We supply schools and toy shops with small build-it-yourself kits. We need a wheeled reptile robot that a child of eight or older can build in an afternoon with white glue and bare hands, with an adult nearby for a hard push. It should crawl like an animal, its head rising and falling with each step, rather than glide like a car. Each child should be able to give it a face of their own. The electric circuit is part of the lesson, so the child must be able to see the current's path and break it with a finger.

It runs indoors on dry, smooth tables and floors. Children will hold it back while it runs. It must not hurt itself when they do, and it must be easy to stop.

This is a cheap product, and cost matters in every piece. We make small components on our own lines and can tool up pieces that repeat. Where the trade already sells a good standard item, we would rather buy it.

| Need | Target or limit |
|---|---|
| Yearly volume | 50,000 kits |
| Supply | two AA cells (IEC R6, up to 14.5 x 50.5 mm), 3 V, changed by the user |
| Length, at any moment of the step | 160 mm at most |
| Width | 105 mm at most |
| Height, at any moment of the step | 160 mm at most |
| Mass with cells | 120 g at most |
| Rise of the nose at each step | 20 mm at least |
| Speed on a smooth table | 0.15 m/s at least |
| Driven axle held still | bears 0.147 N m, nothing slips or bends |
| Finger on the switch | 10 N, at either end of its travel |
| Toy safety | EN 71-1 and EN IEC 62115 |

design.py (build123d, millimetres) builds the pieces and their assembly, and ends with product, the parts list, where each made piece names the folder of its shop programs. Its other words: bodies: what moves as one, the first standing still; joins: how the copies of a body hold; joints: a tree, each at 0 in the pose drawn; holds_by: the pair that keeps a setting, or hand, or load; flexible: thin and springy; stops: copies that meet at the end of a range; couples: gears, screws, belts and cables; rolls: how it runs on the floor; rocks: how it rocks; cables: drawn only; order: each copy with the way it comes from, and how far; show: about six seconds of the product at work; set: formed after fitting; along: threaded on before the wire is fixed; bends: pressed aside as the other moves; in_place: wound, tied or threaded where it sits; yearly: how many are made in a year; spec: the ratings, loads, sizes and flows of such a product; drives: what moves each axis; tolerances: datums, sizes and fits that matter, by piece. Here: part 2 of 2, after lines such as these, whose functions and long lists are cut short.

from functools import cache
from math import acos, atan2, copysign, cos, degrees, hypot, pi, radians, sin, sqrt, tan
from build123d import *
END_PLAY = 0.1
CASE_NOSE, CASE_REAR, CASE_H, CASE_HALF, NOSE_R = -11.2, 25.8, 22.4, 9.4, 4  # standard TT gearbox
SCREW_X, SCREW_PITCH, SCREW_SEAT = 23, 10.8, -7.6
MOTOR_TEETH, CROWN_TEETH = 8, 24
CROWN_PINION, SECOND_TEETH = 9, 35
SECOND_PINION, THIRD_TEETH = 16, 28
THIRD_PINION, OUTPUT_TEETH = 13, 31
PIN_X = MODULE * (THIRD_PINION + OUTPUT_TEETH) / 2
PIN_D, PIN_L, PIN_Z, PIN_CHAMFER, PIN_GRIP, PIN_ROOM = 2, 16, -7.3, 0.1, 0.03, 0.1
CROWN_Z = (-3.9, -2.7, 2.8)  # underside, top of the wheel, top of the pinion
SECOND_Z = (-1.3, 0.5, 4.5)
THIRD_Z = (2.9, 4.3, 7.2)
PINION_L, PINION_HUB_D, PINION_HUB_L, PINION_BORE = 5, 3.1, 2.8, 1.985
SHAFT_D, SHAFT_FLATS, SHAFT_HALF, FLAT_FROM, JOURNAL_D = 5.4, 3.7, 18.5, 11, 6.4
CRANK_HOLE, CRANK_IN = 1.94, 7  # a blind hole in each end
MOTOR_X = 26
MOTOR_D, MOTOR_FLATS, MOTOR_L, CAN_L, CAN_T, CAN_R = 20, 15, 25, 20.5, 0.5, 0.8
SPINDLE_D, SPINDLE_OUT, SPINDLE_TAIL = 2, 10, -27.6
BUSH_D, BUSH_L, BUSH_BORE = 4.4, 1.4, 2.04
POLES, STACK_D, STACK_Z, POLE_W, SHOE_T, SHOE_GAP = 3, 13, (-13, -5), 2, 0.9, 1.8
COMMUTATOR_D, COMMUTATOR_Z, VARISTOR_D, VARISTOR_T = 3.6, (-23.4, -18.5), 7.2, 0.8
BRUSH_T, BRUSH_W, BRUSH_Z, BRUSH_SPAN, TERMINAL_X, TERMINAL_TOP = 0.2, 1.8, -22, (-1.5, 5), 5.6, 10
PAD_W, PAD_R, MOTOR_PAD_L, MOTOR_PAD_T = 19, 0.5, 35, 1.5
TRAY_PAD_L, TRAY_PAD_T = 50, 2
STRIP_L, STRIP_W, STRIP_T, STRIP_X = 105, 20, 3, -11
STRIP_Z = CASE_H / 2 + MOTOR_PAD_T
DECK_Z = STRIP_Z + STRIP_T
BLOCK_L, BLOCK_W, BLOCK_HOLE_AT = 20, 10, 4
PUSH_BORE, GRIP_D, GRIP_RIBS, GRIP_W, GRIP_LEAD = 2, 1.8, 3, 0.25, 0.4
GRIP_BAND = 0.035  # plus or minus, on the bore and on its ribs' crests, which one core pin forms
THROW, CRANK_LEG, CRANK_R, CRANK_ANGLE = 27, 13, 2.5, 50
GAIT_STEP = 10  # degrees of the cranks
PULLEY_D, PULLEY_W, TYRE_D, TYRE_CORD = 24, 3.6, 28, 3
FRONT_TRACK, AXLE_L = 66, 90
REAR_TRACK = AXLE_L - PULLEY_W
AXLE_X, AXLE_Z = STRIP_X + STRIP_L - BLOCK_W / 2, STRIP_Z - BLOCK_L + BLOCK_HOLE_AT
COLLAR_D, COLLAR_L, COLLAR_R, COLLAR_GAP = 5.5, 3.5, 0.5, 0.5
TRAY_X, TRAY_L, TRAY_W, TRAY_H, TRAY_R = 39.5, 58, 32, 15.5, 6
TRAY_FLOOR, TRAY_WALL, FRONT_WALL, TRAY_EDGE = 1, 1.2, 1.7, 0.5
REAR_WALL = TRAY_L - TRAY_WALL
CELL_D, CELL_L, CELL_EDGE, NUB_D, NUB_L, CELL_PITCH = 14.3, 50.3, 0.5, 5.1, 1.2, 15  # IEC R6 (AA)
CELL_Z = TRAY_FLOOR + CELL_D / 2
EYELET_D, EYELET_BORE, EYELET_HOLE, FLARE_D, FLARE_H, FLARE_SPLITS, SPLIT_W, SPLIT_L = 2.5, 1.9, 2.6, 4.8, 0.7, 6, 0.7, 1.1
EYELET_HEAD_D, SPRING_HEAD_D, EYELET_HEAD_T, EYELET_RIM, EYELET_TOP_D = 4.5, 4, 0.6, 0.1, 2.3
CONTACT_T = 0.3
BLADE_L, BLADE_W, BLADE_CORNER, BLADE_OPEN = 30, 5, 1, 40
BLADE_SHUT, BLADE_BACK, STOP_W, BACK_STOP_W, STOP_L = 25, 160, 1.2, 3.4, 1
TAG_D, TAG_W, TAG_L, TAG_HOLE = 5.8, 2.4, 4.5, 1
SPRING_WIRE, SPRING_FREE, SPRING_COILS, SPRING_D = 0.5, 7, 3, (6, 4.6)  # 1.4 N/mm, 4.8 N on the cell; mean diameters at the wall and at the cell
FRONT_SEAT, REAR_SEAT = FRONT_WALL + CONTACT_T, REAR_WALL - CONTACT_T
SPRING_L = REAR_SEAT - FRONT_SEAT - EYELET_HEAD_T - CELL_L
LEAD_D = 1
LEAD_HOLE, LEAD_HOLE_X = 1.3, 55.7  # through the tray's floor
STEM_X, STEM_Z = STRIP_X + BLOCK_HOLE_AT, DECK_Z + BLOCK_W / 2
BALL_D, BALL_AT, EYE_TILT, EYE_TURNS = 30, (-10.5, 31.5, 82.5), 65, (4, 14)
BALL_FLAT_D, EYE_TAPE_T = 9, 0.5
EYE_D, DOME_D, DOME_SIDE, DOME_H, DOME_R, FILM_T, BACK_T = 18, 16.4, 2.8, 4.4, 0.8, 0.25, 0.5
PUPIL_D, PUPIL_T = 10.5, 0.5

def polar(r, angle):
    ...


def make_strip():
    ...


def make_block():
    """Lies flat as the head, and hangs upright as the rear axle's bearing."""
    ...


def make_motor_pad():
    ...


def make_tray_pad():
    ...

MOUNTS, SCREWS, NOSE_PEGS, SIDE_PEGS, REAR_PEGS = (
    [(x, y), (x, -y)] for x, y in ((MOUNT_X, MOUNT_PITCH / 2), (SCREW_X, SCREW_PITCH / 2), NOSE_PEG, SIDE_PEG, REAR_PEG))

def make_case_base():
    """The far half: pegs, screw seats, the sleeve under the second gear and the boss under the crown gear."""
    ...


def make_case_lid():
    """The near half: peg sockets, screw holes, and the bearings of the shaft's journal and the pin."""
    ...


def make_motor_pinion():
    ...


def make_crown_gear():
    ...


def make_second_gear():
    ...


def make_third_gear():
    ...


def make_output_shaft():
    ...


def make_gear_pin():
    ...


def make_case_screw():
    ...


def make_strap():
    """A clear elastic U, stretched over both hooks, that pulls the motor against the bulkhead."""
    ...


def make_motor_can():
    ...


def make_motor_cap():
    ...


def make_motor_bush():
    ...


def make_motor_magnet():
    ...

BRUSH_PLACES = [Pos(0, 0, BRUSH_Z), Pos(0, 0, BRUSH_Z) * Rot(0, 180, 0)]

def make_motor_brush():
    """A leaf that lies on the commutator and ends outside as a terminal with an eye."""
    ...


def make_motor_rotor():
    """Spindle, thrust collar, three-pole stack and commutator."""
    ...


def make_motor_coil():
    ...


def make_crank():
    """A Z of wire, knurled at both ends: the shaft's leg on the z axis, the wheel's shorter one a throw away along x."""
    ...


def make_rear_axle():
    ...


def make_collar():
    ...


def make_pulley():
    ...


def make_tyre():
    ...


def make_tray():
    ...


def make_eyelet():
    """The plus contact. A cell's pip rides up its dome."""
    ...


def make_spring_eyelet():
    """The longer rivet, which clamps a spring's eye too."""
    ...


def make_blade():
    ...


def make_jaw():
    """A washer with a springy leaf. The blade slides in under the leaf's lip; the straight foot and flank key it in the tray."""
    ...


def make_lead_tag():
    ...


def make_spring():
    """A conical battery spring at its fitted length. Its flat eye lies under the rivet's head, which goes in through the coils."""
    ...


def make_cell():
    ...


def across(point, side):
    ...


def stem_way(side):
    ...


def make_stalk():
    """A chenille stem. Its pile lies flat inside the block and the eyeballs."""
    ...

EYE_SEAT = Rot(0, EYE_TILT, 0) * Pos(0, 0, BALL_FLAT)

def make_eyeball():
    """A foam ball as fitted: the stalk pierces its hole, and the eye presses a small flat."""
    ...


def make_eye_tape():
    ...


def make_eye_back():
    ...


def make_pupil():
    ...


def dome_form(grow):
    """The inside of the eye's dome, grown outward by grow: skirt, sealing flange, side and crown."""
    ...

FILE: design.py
def make_eye_dome():
    with BuildPart() as dome:
        add(dome_form(FILM_T))
        add(dome_form(0), mode=Mode.SUBTRACT)
    return dome.part



TIP_X, TIP_Z = polar(THROW, CRANK_ANGLE)
PITCH = degrees(atan2(AXLE_Z + TIP_Z, AXLE_X + TIP_X))
BODY = Pos(AXLE_X, 0, TYRE_D / 2) * Rot(0, PITCH, 0) * Pos(-AXLE_X, 0, -AXLE_Z)
GEARBOX = BODY * Rot(90, 0, 0)
MOTOR = GEARBOX * Pos(MOTOR_X, 0, 0) * Rot(0, -90, 0) * Rot(0, 0, -90)
AXLE = GEARBOX * Pos(AXLE_X, AXLE_Z, 0)
TRAY = BODY * Pos(TRAY_X, 0, DECK_Z + TRAY_PAD_T)

THIRD_ANGLE = 180 + 180 / THIRD_PINION - CRANK_ANGLE * OUTPUT_TEETH / THIRD_PINION
SECOND_ANGLE = 180 / SECOND_PINION - (THIRD_ANGLE - 180) * THIRD_TEETH / SECOND_PINION
CROWN_ANGLE = 180 + 180 / CROWN_PINION - SECOND_ANGLE * SECOND_TEETH / CROWN_PINION
ROTOR = MOTOR * Rot(0, 0, 180 / MOTOR_TEETH - CROWN_ANGLE * CROWN_TEETH / MOTOR_TEETH)

CRANKS = [GEARBOX * Rot(0, 0, CRANK_ANGLE) * Rot(0, turn, 0) for turn in (0, 180)]
WHEELS = [crank * Pos(THROW, 0, FRONT_TRACK / 2) for crank in CRANKS] + [AXLE * Pos(0, 0, side * REAR_TRACK / 2) for side in (1, -1)]


def on_wall(x, side, way):
    """A place on a cell's axis, x along the tray, with z pointing tailward (way = 1) or forward (-1)."""
    return TRAY * Plane((x, side * CELL_PITCH / 2, CELL_Z), x_dir=(0, 1, 0), z_dir=(way, 0, 0)).location


SPRINGS = [on_wall(REAR_SEAT, -1, -1), on_wall(FRONT_SEAT, 1, 1)]


def ball_place(side, turn):
    up, gaze = stem_way(side), Vector(*polar(-1, -turn), sin(radians(90 - EYE_TILT)))
    return BODY * Plane(across(BALL_AT, side), x_dir=gaze - up * gaze.dot(up), z_dir=up).location


BALLS = [ball_place(side, turn) for side, turn in zip((1, -1), EYE_TURNS)]
EYES = [ball * EYE_SEAT * Pos(0, 0, EYE_TAPE_T) for ball in BALLS]
PUPIL_DROP = (DOME_D - PUPIL_D) / 2 - FILM_T


def pupil_place(eye):
    """The loose pupil lies at the lowest point of its dome."""
    down = (eye.inverse() * Pos(eye.position - Vector(0, 0, 1))).position
    return eye * Pos(*polar(PUPIL_DROP, degrees(atan2(down.Y, down.X))), BACK_T)


def point(place, x=0.0, y=0.0, z=0.0):
    return [round(v, 3) for v in (place * Pos(x, y, z)).position]


def heading(place, x, y, z):
    return [round(v, 5) for v in ((place * Pos(x, y, z)).position - place.position).normalized()]


if __name__ == "__main__":
    block, case_screw, crank, collar, pulley, tyre = make_block(), make_case_screw(), make_crank(), make_collar(), make_pulley(), make_tyre()
    motor_bush, motor_magnet, motor_brush, motor_coil = make_motor_bush(), make_motor_magnet(), make_motor_brush(), make_motor_coil()
    eyelet, spring_eyelet, lead_tag, spring, cell = make_eyelet(), make_spring_eyelet(), make_lead_tag(), make_spring(), make_cell()
    eyeball, eye_tape, eye_back, pupil, eye_dome = make_eyeball(), make_eye_tape(), make_eye_back(), make_pupil(), make_eye_dome()
    assembly = Compound(children=[
        BODY * Pos(STRIP_X, 0, STRIP_Z) * make_strip(),  # Strip-1
        BODY * Pos(STRIP_X, 0, STEM_Z) * block,  # Block-1
        BODY * Pos(AXLE_X, 0, STRIP_Z - BLOCK_L) * Rot(0, -90, 0) * block,  # Block-2
        BODY * Pos(CASE_REAR - MOTOR_PAD_L / 2, 0, CASE_H / 2) * make_motor_pad(),  # Motor pad-1
        BODY * Pos(TRAY_X + TRAY_L / 2, 0, DECK_Z) * make_tray_pad(),  # Tray pad-1
        GEARBOX * make_case_base(),  # Case base-1
        GEARBOX * make_case_lid(),  # Case lid-1
        *[GEARBOX * Pos(x, y, SCREW_SEAT) * Rot(180, 0, 0) * case_screw for x, y in SCREWS],  # Case screw
        GEARBOX * Pos(PIN_X, 0, PIN_Z) * make_gear_pin(),  # Gear pin-1
        GEARBOX * Pos(PIN_X, 0, 0) * Rot(0, 0, CROWN_ANGLE) * make_crown_gear(),  # Crown gear-1
        GEARBOX * Rot(0, 0, SECOND_ANGLE) * make_second_gear(),  # Second gear-1
        GEARBOX * Pos(PIN_X, 0, 0) * Rot(0, 0, THIRD_ANGLE) * make_third_gear(),  # Third gear-1
        GEARBOX * Rot(0, 0, CRANK_ANGLE) * make_output_shaft(),  # Output shaft-1
        ROTOR * Pos(0, 0, SPINDLE_OUT - PINION_L) * make_motor_pinion(),  # Motor pinion-1
        MOTOR * make_motor_can(),  # Motor can-1
        MOTOR * make_motor_cap(),  # Motor cap-1
        *[MOTOR * Pos(0, 0, z) * motor_bush for z in (-CAN_T, COMMUTATOR_Z[0] - END_PLAY - BUSH_L)],  # Motor bush
        *[MOTOR * Rot(0, 0, turn) * motor_magnet for turn in (0, 180)],  # Motor magnet
        *[MOTOR * place * motor_brush for place in BRUSH_PLACES],  # Motor brush
        ROTOR * make_motor_rotor(),  # Motor rotor-1
        *[ROTOR * Rot(0, 0, 360 * k / POLES) * motor_coil for k in range(POLES)],  # Motor coil
        GEARBOX * make_strap(),  # Strap-1
        *[place * Pos(0, 0, SHAFT_HALF - CRANK_IN) * crank for place in CRANKS],  # Crank
        AXLE * make_rear_axle(),  # Rear axle-1
        *[AXLE * Rot(turn, 0, 0) * Pos(0, 0, BLOCK_W / 2 + COLLAR_GAP) * collar for turn in (0, 180)],  # Collar
        *[place * pulley for place in WHEELS],  # Pulley
        *[place * tyre for place in WHEELS],  # Tyre
        TRAY * make_tray(),  # Tray-1
        on_wall(FRONT_WALL, -1, 1) * Rot(0, 0, BLADE_OPEN) * make_blade(),  # Blade-1
        on_wall(FRONT_WALL, 1, 1) * Rot(0, 0, BLADE_SHUT) * make_jaw(),  # Jaw-1
        *[on_wall(REAR_WALL, side, -1) * Rot(0, 0, 90) * lead_tag for side in (-1, 1)],  # Lead tag
        on_wall(FRONT_SEAT, -1, 1) * eyelet,  # Eyelet-1
        on_wall(REAR_SEAT, 1, -1) * eyelet,  # Eyelet-2
        *[place * spring for place in SPRINGS],  # Spring
        *[place * Pos(0, 0, SPRING_WIRE) * spring_eyelet for place in SPRINGS],  # Spring eyelet
        on_wall(REAR_SEAT - SPRING_L, -1, -1) * cell,  # Cell-1
        on_wall(FRONT_SEAT + SPRING_L, 1, 1) * cell,  # Cell-2
        BODY * make_stalk(),  # Stalk-1
        *[place * eyeball for place in BALLS],  # Eyeball
        *[place * EYE_SEAT * eye_tape for place in BALLS],  # Eye tape
        *[place * eye_back for place in EYES],  # Eye back
        *[pupil_place(place) * pupil for place in EYES],  # Pupil
        *[place * eye_dome for place in EYES],  # Eye dome
    ])

# One rail: 3 V from two AA cells in series, 0.15 A running light and 1.15 A stalled, on 28 AWG leads. The kit has no driver, sensor or fuse.
# Far cell (+), eyelet, tag, red lead, motor, black lead, tag, spring, near cell, eyelet, blade, jaw, spring, far cell (-).
# The blade links the two cells, so lifting it stops the motor.
# The leads are soldered to the tags before riveting, leave through the tray's floor, and are twisted on the motor's terminals.
TAG_X, TAG_Z, EXIT_X, EXIT_Z = TRAY_X + REAR_SEAT - LEAD_D / 2, DECK_Z + TRAY_PAD_T + CELL_Z - TAG_L, TRAY_X + LEAD_HOLE_X, DECK_Z + TRAY_PAD_T
TERMINAL_AT, TERMINAL_Z = MOTOR_X - BRUSH_Z, TERMINAL_X + BRUSH_T / 2
RED_START, BLACK_START = ([((TAG_X, y, TAG_Z), (0, 0, -1)), ((EXIT_X, y, EXIT_Z), (0, 0, -1))] for y in (CELL_PITCH / 2, -CELL_PITCH / 2))
CURL_X, CURL_Y, CURL_Z, CURL_R, CURL_PITCH = 84.5, -11, 10.4, 3.6, 1.6  # the black lead's spare turn
CURL = [((CURL_X + x, CURL_Y - CURL_PITCH * k / 4, CURL_Z + z), (-z, -CURL_PITCH / (2 * pi), x)) for k in range(5) for x, z in [polar(CURL_R, 90 + 90 * k)]]
RED_LEAD = [*RED_START, ((96, 3.5, 14), (0.25, -1, 0)), ((97, -7.5, 15.7), (0, -1, 0.15)), ((93, -11.5, 16), (-1, 0, 0)), ((84, -11, 15.3), (-1, 0, -0.1)),
            ((76, -11, 13.8), (-1, 0, -0.25)), ((67, -11, 11), (-1, 0, -0.4)), ((54, -12, 3.5), (-1, 0, -0.8)), ((TERMINAL_AT, -TERMINAL_TOP, -TERMINAL_Z), (-0.4, 0.7, -0.7))]
BLACK_LEAD = [*BLACK_START, ((95, -9, 14.2), (-0.2, -0.7, -0.7)), ((91, -11.8, 12.8), (-1, -0.1, 0.1)), *CURL,
              ((76, -12.6, 13), (-1, 0, -0.05)), ((54, -12.6, 13), (-1, 0, -0.05)), ((TERMINAL_AT, -TERMINAL_TOP, TERMINAL_Z), (-0.2, 0.4, -1))]

MOTOR_UNIT = "TT gear motor 1:48 with double shaft, 130 brushed DC motor 3 V, 0.15 A no load, 1.15 A stall, 130 rpm"
ROTOR_COPIES = ["Motor rotor-1", "Motor coil-1", "Motor coil-2", "Motor coil-3", "Motor pinion-1"]
MOTOR_COPIES = ["Case base-1", "Case lid-1", "Case screw-1", "Case screw-2", "Gear pin-1", "Crown gear-1", "Second gear-1", "Third gear-1", "Output shaft-1", "Strap-1",
                "Motor can-1", "Motor cap-1", "Motor bush-1", "Motor bush-2", "Motor magnet-1", "Motor magnet-2", "Motor brush-1", "Motor brush-2", *ROTOR_COPIES]
NEAR, FAR, UP, DOWN, TAILWARD, FORWARD = (heading(BODY, *v) for v in ((0, -1, 0), (0, 1, 0), (0, 0, 1), (0, 0, -1), (1, 0, 0), (-1, 0, 0)))


def made(name, material, finish, **more):
    return {name: {"folder": name.lower().replace(" ", "_"), "material": material, "finish": finish, **more}}


def motor_part(name, material, finish, grams, **more):
    return {name: {"bought": MOTOR_UNIT, "material": material, "finish": finish, "grams": grams, **more}}


def put(copies, direction=None, travel=None):
    step = {"put": copies.split(", ")}
    return {**step, "from": direction, "travel": travel} if direction else step


def eye_steps(k):
    out = heading(EYES[k - 1], 0, 0, 1)
    return [put(f"Eyeball-{k}", heading(BALLS[k - 1], 0, 0, 1), 25), put(f"Eye tape-{k}", out, 5), put(f"Eye back-{k}, Pupil-{k}, Eye dome-{k}", out, 10)]


def wheel_steps(k, direction):
    return [{"group": f"wheel {k}", "steps": [put(f"Pulley-{k}"), put(f"Tyre-{k}", direction, 8)]}, put(f"@wheel {k}", direction, 15)]


def leg_steps(k, direction):
    """The wheel goes on the loose crank, whose arm lies on the table's edge; the crank is then pushed home in line with the shaft."""
    return [{"group": f"leg {k}", "steps": [put(f"Crank-{k}"), *wheel_steps(k, direction)]}, put(f"@leg {k}", direction, 15)]


def cell_step(k, toward_spring, lean):
    """A cell goes in minus end first: it is held back against its spring and pressed down past the clips."""
    back = Vector(heading(BODY, toward_spring, 0, 0))
    return {"put": [f"Cell-{k}"], "path": [list(back), list(30 * Vector(heading(BODY, 0, lean, 1)))]}


def stance(turn):
    """The body's pitch about the rear axle and its wheelbase, as it stands on the lower front wheel with the cranks turned so far."""
    tips = [polar(THROW, CRANK_ANGLE + turn + half) for half in (0, 180)]
    return max((degrees(atan2(AXLE_Z - z, AXLE_X - x)), hypot(AXLE_X - x, AXLE_Z - z)) for x, z in tips)


def crawl(turns, seconds):
    """The front wheels land in turn. The nose bobs twice a turn, and a turn advances four throws and once round a tyre: 196 mm."""
    handover = degrees(atan2(AXLE_Z, AXLE_X)) - CRANK_ANGLE  # both front wheels touch the floor
    steps = []
    for turn in range(GAIT_STEP, 360 * turns + 1, GAIT_STEP):
        pitch, wheelbase = stance(turn)
        roll = radians(turn) * TYRE_D / 2 + stance(0)[1] - wheelbase + 2 * THROW * ((turn - handover) // 180)
        steps.append({"move": {"crank": turn, "rock": round(pitch - PITCH, 2), "roll": round(roll, 1)}, "seconds": seconds * GAIT_STEP / (360 * turns), "steady": True})
    return steps


BOB = [stance(turn)[0] - PITCH for turn in range(180)]

product = {
    "name": "Kit",
    "yearly": 50000,
    "pieces": {
        **made("Strip", "pine", "pine"),
        **made("Block", "pine", "pine"),
        **made("Motor pad", "foam", "white plastic"),
        **made("Tray pad", "foam", "white plastic"),
        # The gear motor comes complete, greased and tested
        **motor_part("Case base", "ABS", "#f5d963 plastic", 3.4),
        **motor_part("Case lid", "ABS", "#f5d963 plastic", 3.2),
        **motor_part("Case screw", "steel", "zinc steel", 0.4),
        **motor_part("Gear pin", "steel", "steel", 0.4),
        **motor_part("Motor pinion", "acetal (POM)", "white plastic", 0.1),
        **motor_part("Crown gear", "acetal (POM)", "white plastic", 0.4),
        **motor_part("Second gear", "acetal (POM)", "white plastic", 0.6),
        **motor_part("Third gear", "acetal (POM)", "white plastic", 0.4),
        **motor_part("Output shaft", "acetal (POM)", "white plastic", 1.7),
        **motor_part("Motor can", "steel DC01", "zinc steel", 5.5),
        **motor_part("Motor cap", "PA6", "dark grey plastic", 0.8),
        **motor_part("Motor bush", "sintered bronze", "bronze", 0.1),
        **motor_part("Motor magnet", "ferrite", "dark grey paint", 2),
        **motor_part("Motor brush", "phosphor bronze", "copper", 0.05),
        **motor_part("Motor rotor", "electrical steel M400-50A", "steel", 4.6),
        **motor_part("Motor coil", "copper", "copper", 0.6),
        **motor_part("Strap", "TPU", "clear", 0.7, flexible=True),
        **made("Crank", "steel C45", "nickel"),
        **made("Rear axle", "steel C45", "nickel"),
        **made("Collar", "HDPE", "#f7922b plastic"),
        **made("Pulley", "PP", "#f0e8e6 plastic"),
        **made("Tyre", "rubber NR", "black rubber"),
        **made("Tray", "ABS", "black plastic"),
        **made("Blade", "stainless spring steel 301", "stainless steel", flexible=True),
        **made("Jaw", "phosphor bronze", "bronze", flexible=True),
        **made("Lead tag", "brass C260", "brass"),
        **{name: {"bought": f"tubular rivet {EYELET_D} x {length} with {head} mm domed head, brass", "material": "brass C260", "finish": "brass", "set": True}
           for name, length, head in (("Eyelet", 3.5, EYELET_HEAD_D), ("Spring eyelet", 4, SPRING_HEAD_D))},
        "Spring": {"bought": f"conical AA battery spring with rivet eye, wire {SPRING_WIRE}, free length {SPRING_FREE}, 1.4 N/mm", "material": "spring steel", "finish": "nickel", "flexible": True},
        "Cell": {"bought": "CELL AA", "finish": "#cde58f plastic", "grams": 23},
        "Stalk": {"bought": "pipe cleaner (chenille stem on twisted steel wire) 6 x 300", "material": "felt", "finish": "#ff6a0a felt", "grams": 0.8},
        "Eyeball": {"bought": f"expanded polystyrene craft ball {BALL_D} mm", "material": "foam", "finish": "#f6f1f0 plastic", "grams": 0.3},
        **made("Eye tape", "foam", "white plastic"),
        **{name: {"bought": f"googly eye {EYE_D} mm", "material": "PVC", "finish": finish} for name, finish in (("Eye back", "white plastic"), ("Pupil", "black plastic"), ("Eye dome", "clear"))},
    },
    "tolerances": {name: {"features": [{"at": [0, 0, z], "d": PUSH_BORE, "size": [-GRIP_BAND, GRIP_BAND]}]} for name, z in (("Pulley", 0), ("Collar", COLLAR_L / 2))},
    "bodies": {
        "chassis": ["Strip-1"],
        "cranks": ["Output shaft-1", "Crank-1", "Crank-2", "Pulley-1", "Pulley-2", "Tyre-1", "Tyre-2"],
        "third gear": ["Third gear-1"],
        "second gear": ["Second gear-1"],
        "crown gear": ["Crown gear-1"],
        "rotor": ROTOR_COPIES,
        "rear axle": ["Rear axle-1", "Collar-1", "Collar-2", "Pulley-3", "Pulley-4", "Tyre-3", "Tyre-4"],
        "blade": ["Blade-1"],
    },
    "joins": [
        ["Block-1", "Strip-1", "glue"], ["Block-2", "Strip-1", "glue"],  # white glue; the pads and the eye tape are self-adhesive
        ["Motor pad-1", "Strip-1", "glue"], ["Motor pad-1", "Case base-1", "glue"], ["Motor pad-1", "Case lid-1", "glue"],
        ["Tray pad-1", "Strip-1", "glue"], ["Tray pad-1", "Tray-1", "glue"],
        *[[f"Crank-{k}", other, "press"] for k in (1, 2) for other in ("Output shaft-1", f"Pulley-{k}")],
        *[["Rear axle-1", other, "press"] for other in ("Collar-1", "Collar-2", "Pulley-3", "Pulley-4")],
        *[[f"Tyre-{k}", f"Pulley-{k}", "press"] for k in (1, 2, 3, 4)],  # stretched over the rim
        *[[rivet, "Tray-1", "stake"] for rivet in ("Eyelet-1", "Eyelet-2", "Spring eyelet-1", "Spring eyelet-2")],
        ["Eyelet-2", "Lead tag-2", "stake"], ["Spring eyelet-1", "Lead tag-1", "stake"], ["Spring eyelet-2", "Jaw-1", "stake"],
        *[[f"Spring eyelet-{k}", f"Spring-{k}", "stake"] for k in (1, 2)],
        ["Cell-1", "Tray-1", "snap"], ["Cell-2", "Tray-1", "snap"],
        ["Stalk-1", "Block-1", "tie"],
        *[join for k in (1, 2) for join in ([f"Eyeball-{k}", "Stalk-1", "press"], [f"Eye tape-{k}", f"Eyeball-{k}", "glue"], [f"Eye back-{k}", f"Eye tape-{k}", "glue"])],
    ],
    "joints": [
        {"name": "crank", "type": "hinge", "on": "chassis", "moves": "cranks", "at": point(GEARBOX), "axis": NEAR},
        {"name": "third gear", "type": "hinge", "on": "chassis", "moves": "third gear", "at": point(GEARBOX, PIN_X, 0, THIRD_Z[1]), "axis": NEAR},
        {"name": "second gear", "type": "hinge", "on": "chassis", "moves": "second gear", "at": point(GEARBOX, 0, 0, SECOND_Z[1]), "axis": NEAR},
        {"name": "crown gear", "type": "hinge", "on": "chassis", "moves": "crown gear", "at": point(GEARBOX, PIN_X, 0, CROWN_Z[1]), "axis": NEAR},
        {"name": "rotor", "type": "hinge", "on": "chassis", "moves": "rotor", "at": point(MOTOR), "axis": TAILWARD},
        {"name": "rear axle", "type": "hinge", "on": "chassis", "moves": "rear axle", "at": point(AXLE), "axis": NEAR},
        {"name": "switch", "type": "hinge", "on": "chassis", "moves": "blade", "at": point(on_wall(FRONT_WALL + CONTACT_T / 2, -1, 1)), "axis": TAILWARD,
         "range": [BLADE_SHUT - BLADE_OPEN, BLADE_BACK - BLADE_OPEN], "holds_by": ["Eyelet-1", "Blade-1"]},
    ],
    "stops": [{"joint": "switch", "at": angle - BLADE_OPEN, "between": ["Blade-1", "Tray-1"]} for angle in (BLADE_SHUT, BLADE_BACK)],
    "bends": [["Jaw-1", "Blade-1"], ["Blade-1", "Tray-1"]],
    "couples": [
        {"follows": "third gear", "drive": "crank", "ratio": -OUTPUT_TEETH / THIRD_PINION, "between": ["Third gear-1", "Output shaft-1"]},
        {"follows": "second gear", "drive": "third gear", "ratio": -THIRD_TEETH / SECOND_PINION, "between": ["Second gear-1", "Third gear-1"]},
        {"follows": "crown gear", "drive": "second gear", "ratio": -SECOND_TEETH / CROWN_PINION, "between": ["Crown gear-1", "Second gear-1"]},
        {"follows": "rotor", "drive": "crown gear", "ratio": CROWN_TEETH / MOTOR_TEETH, "between": ["Motor pinion-1", "Crown gear-1"]},
    ],
    "drives": [{"joint": "crank", "by": ["Case base-1", "Output shaft-1"], "rated": 0.04, "peak": 0.147, "speed": 780, "brake": False}],
    # Only the rear wheels stay on the floor. The front ones are feet, which lift the nose and let it down about the rear axle.
    "rolls": {"along": [-1, 0, 0], "wheels": [["rear axle", "Tyre-3"], ["rear axle", "Tyre-4"]]},
    "rocks": {"axis": [0, 1, 0], "centre": point(AXLE), "range": [round(min(BOB), 2), round(max(BOB), 2)]},
    "cables": [{"d": LEAD_D, "finish": finish, "through": [["chassis", point(BODY, *p), heading(BODY, *v)] for p, v in lead]}
               for finish, lead in (("#d8262c plastic", RED_LEAD), ("black plastic", BLACK_LEAD))],
    "order": [
        {"group": "gear motor", "steps": [{"put": MOTOR_COPIES}]},
        {"group": "holder", "steps": [
            put("Tray-1"), put("Blade-1", TAILWARD, 5), put("Eyelet-1", TAILWARD, 8), put("Jaw-1", TAILWARD, 5), put("Spring-2", TAILWARD, 5), put("Spring eyelet-2", TAILWARD, 10),
            put("Lead tag-1, Lead tag-2", FORWARD, 5), put("Eyelet-2", FORWARD, 8), put("Spring-1", FORWARD, 5), put("Spring eyelet-1", FORWARD, 10)]},
        put("Strip-1"), put("Block-1", UP, 15), put("Block-2", DOWN, 15),
        put("Motor pad-1", DOWN, 10), put("@gear motor", DOWN, 20), put("Tray pad-1", UP, 10), put("@holder", UP, 20),
        put("Rear axle-1", NEAR, 60), put("Collar-1", NEAR, 45), put("Collar-2", FAR, 45),
        *leg_steps(1, NEAR), *leg_steps(2, FAR), *wheel_steps(3, NEAR), *wheel_steps(4, FAR),
        {"put": ["Stalk-1"], "in_place": "tied"}, *eye_steps(1), *eye_steps(2),
        cell_step(2, -1, -0.6), cell_step(1, 1, 0.3),
    ],
    "show": [{"move": {"switch": BLADE_SHUT - BLADE_OPEN}, "seconds": 0.8}, *crawl(2, 4.5), {"move": {"switch": 70}, "seconds": 1}],
    "spec": {"size": [140, 90, None], "grams": 108, "volts": 3, "loads": [{"joint": "crank", "newton_metres": 0.147}, {"joint": "switch", "newtons": 10}]},
}
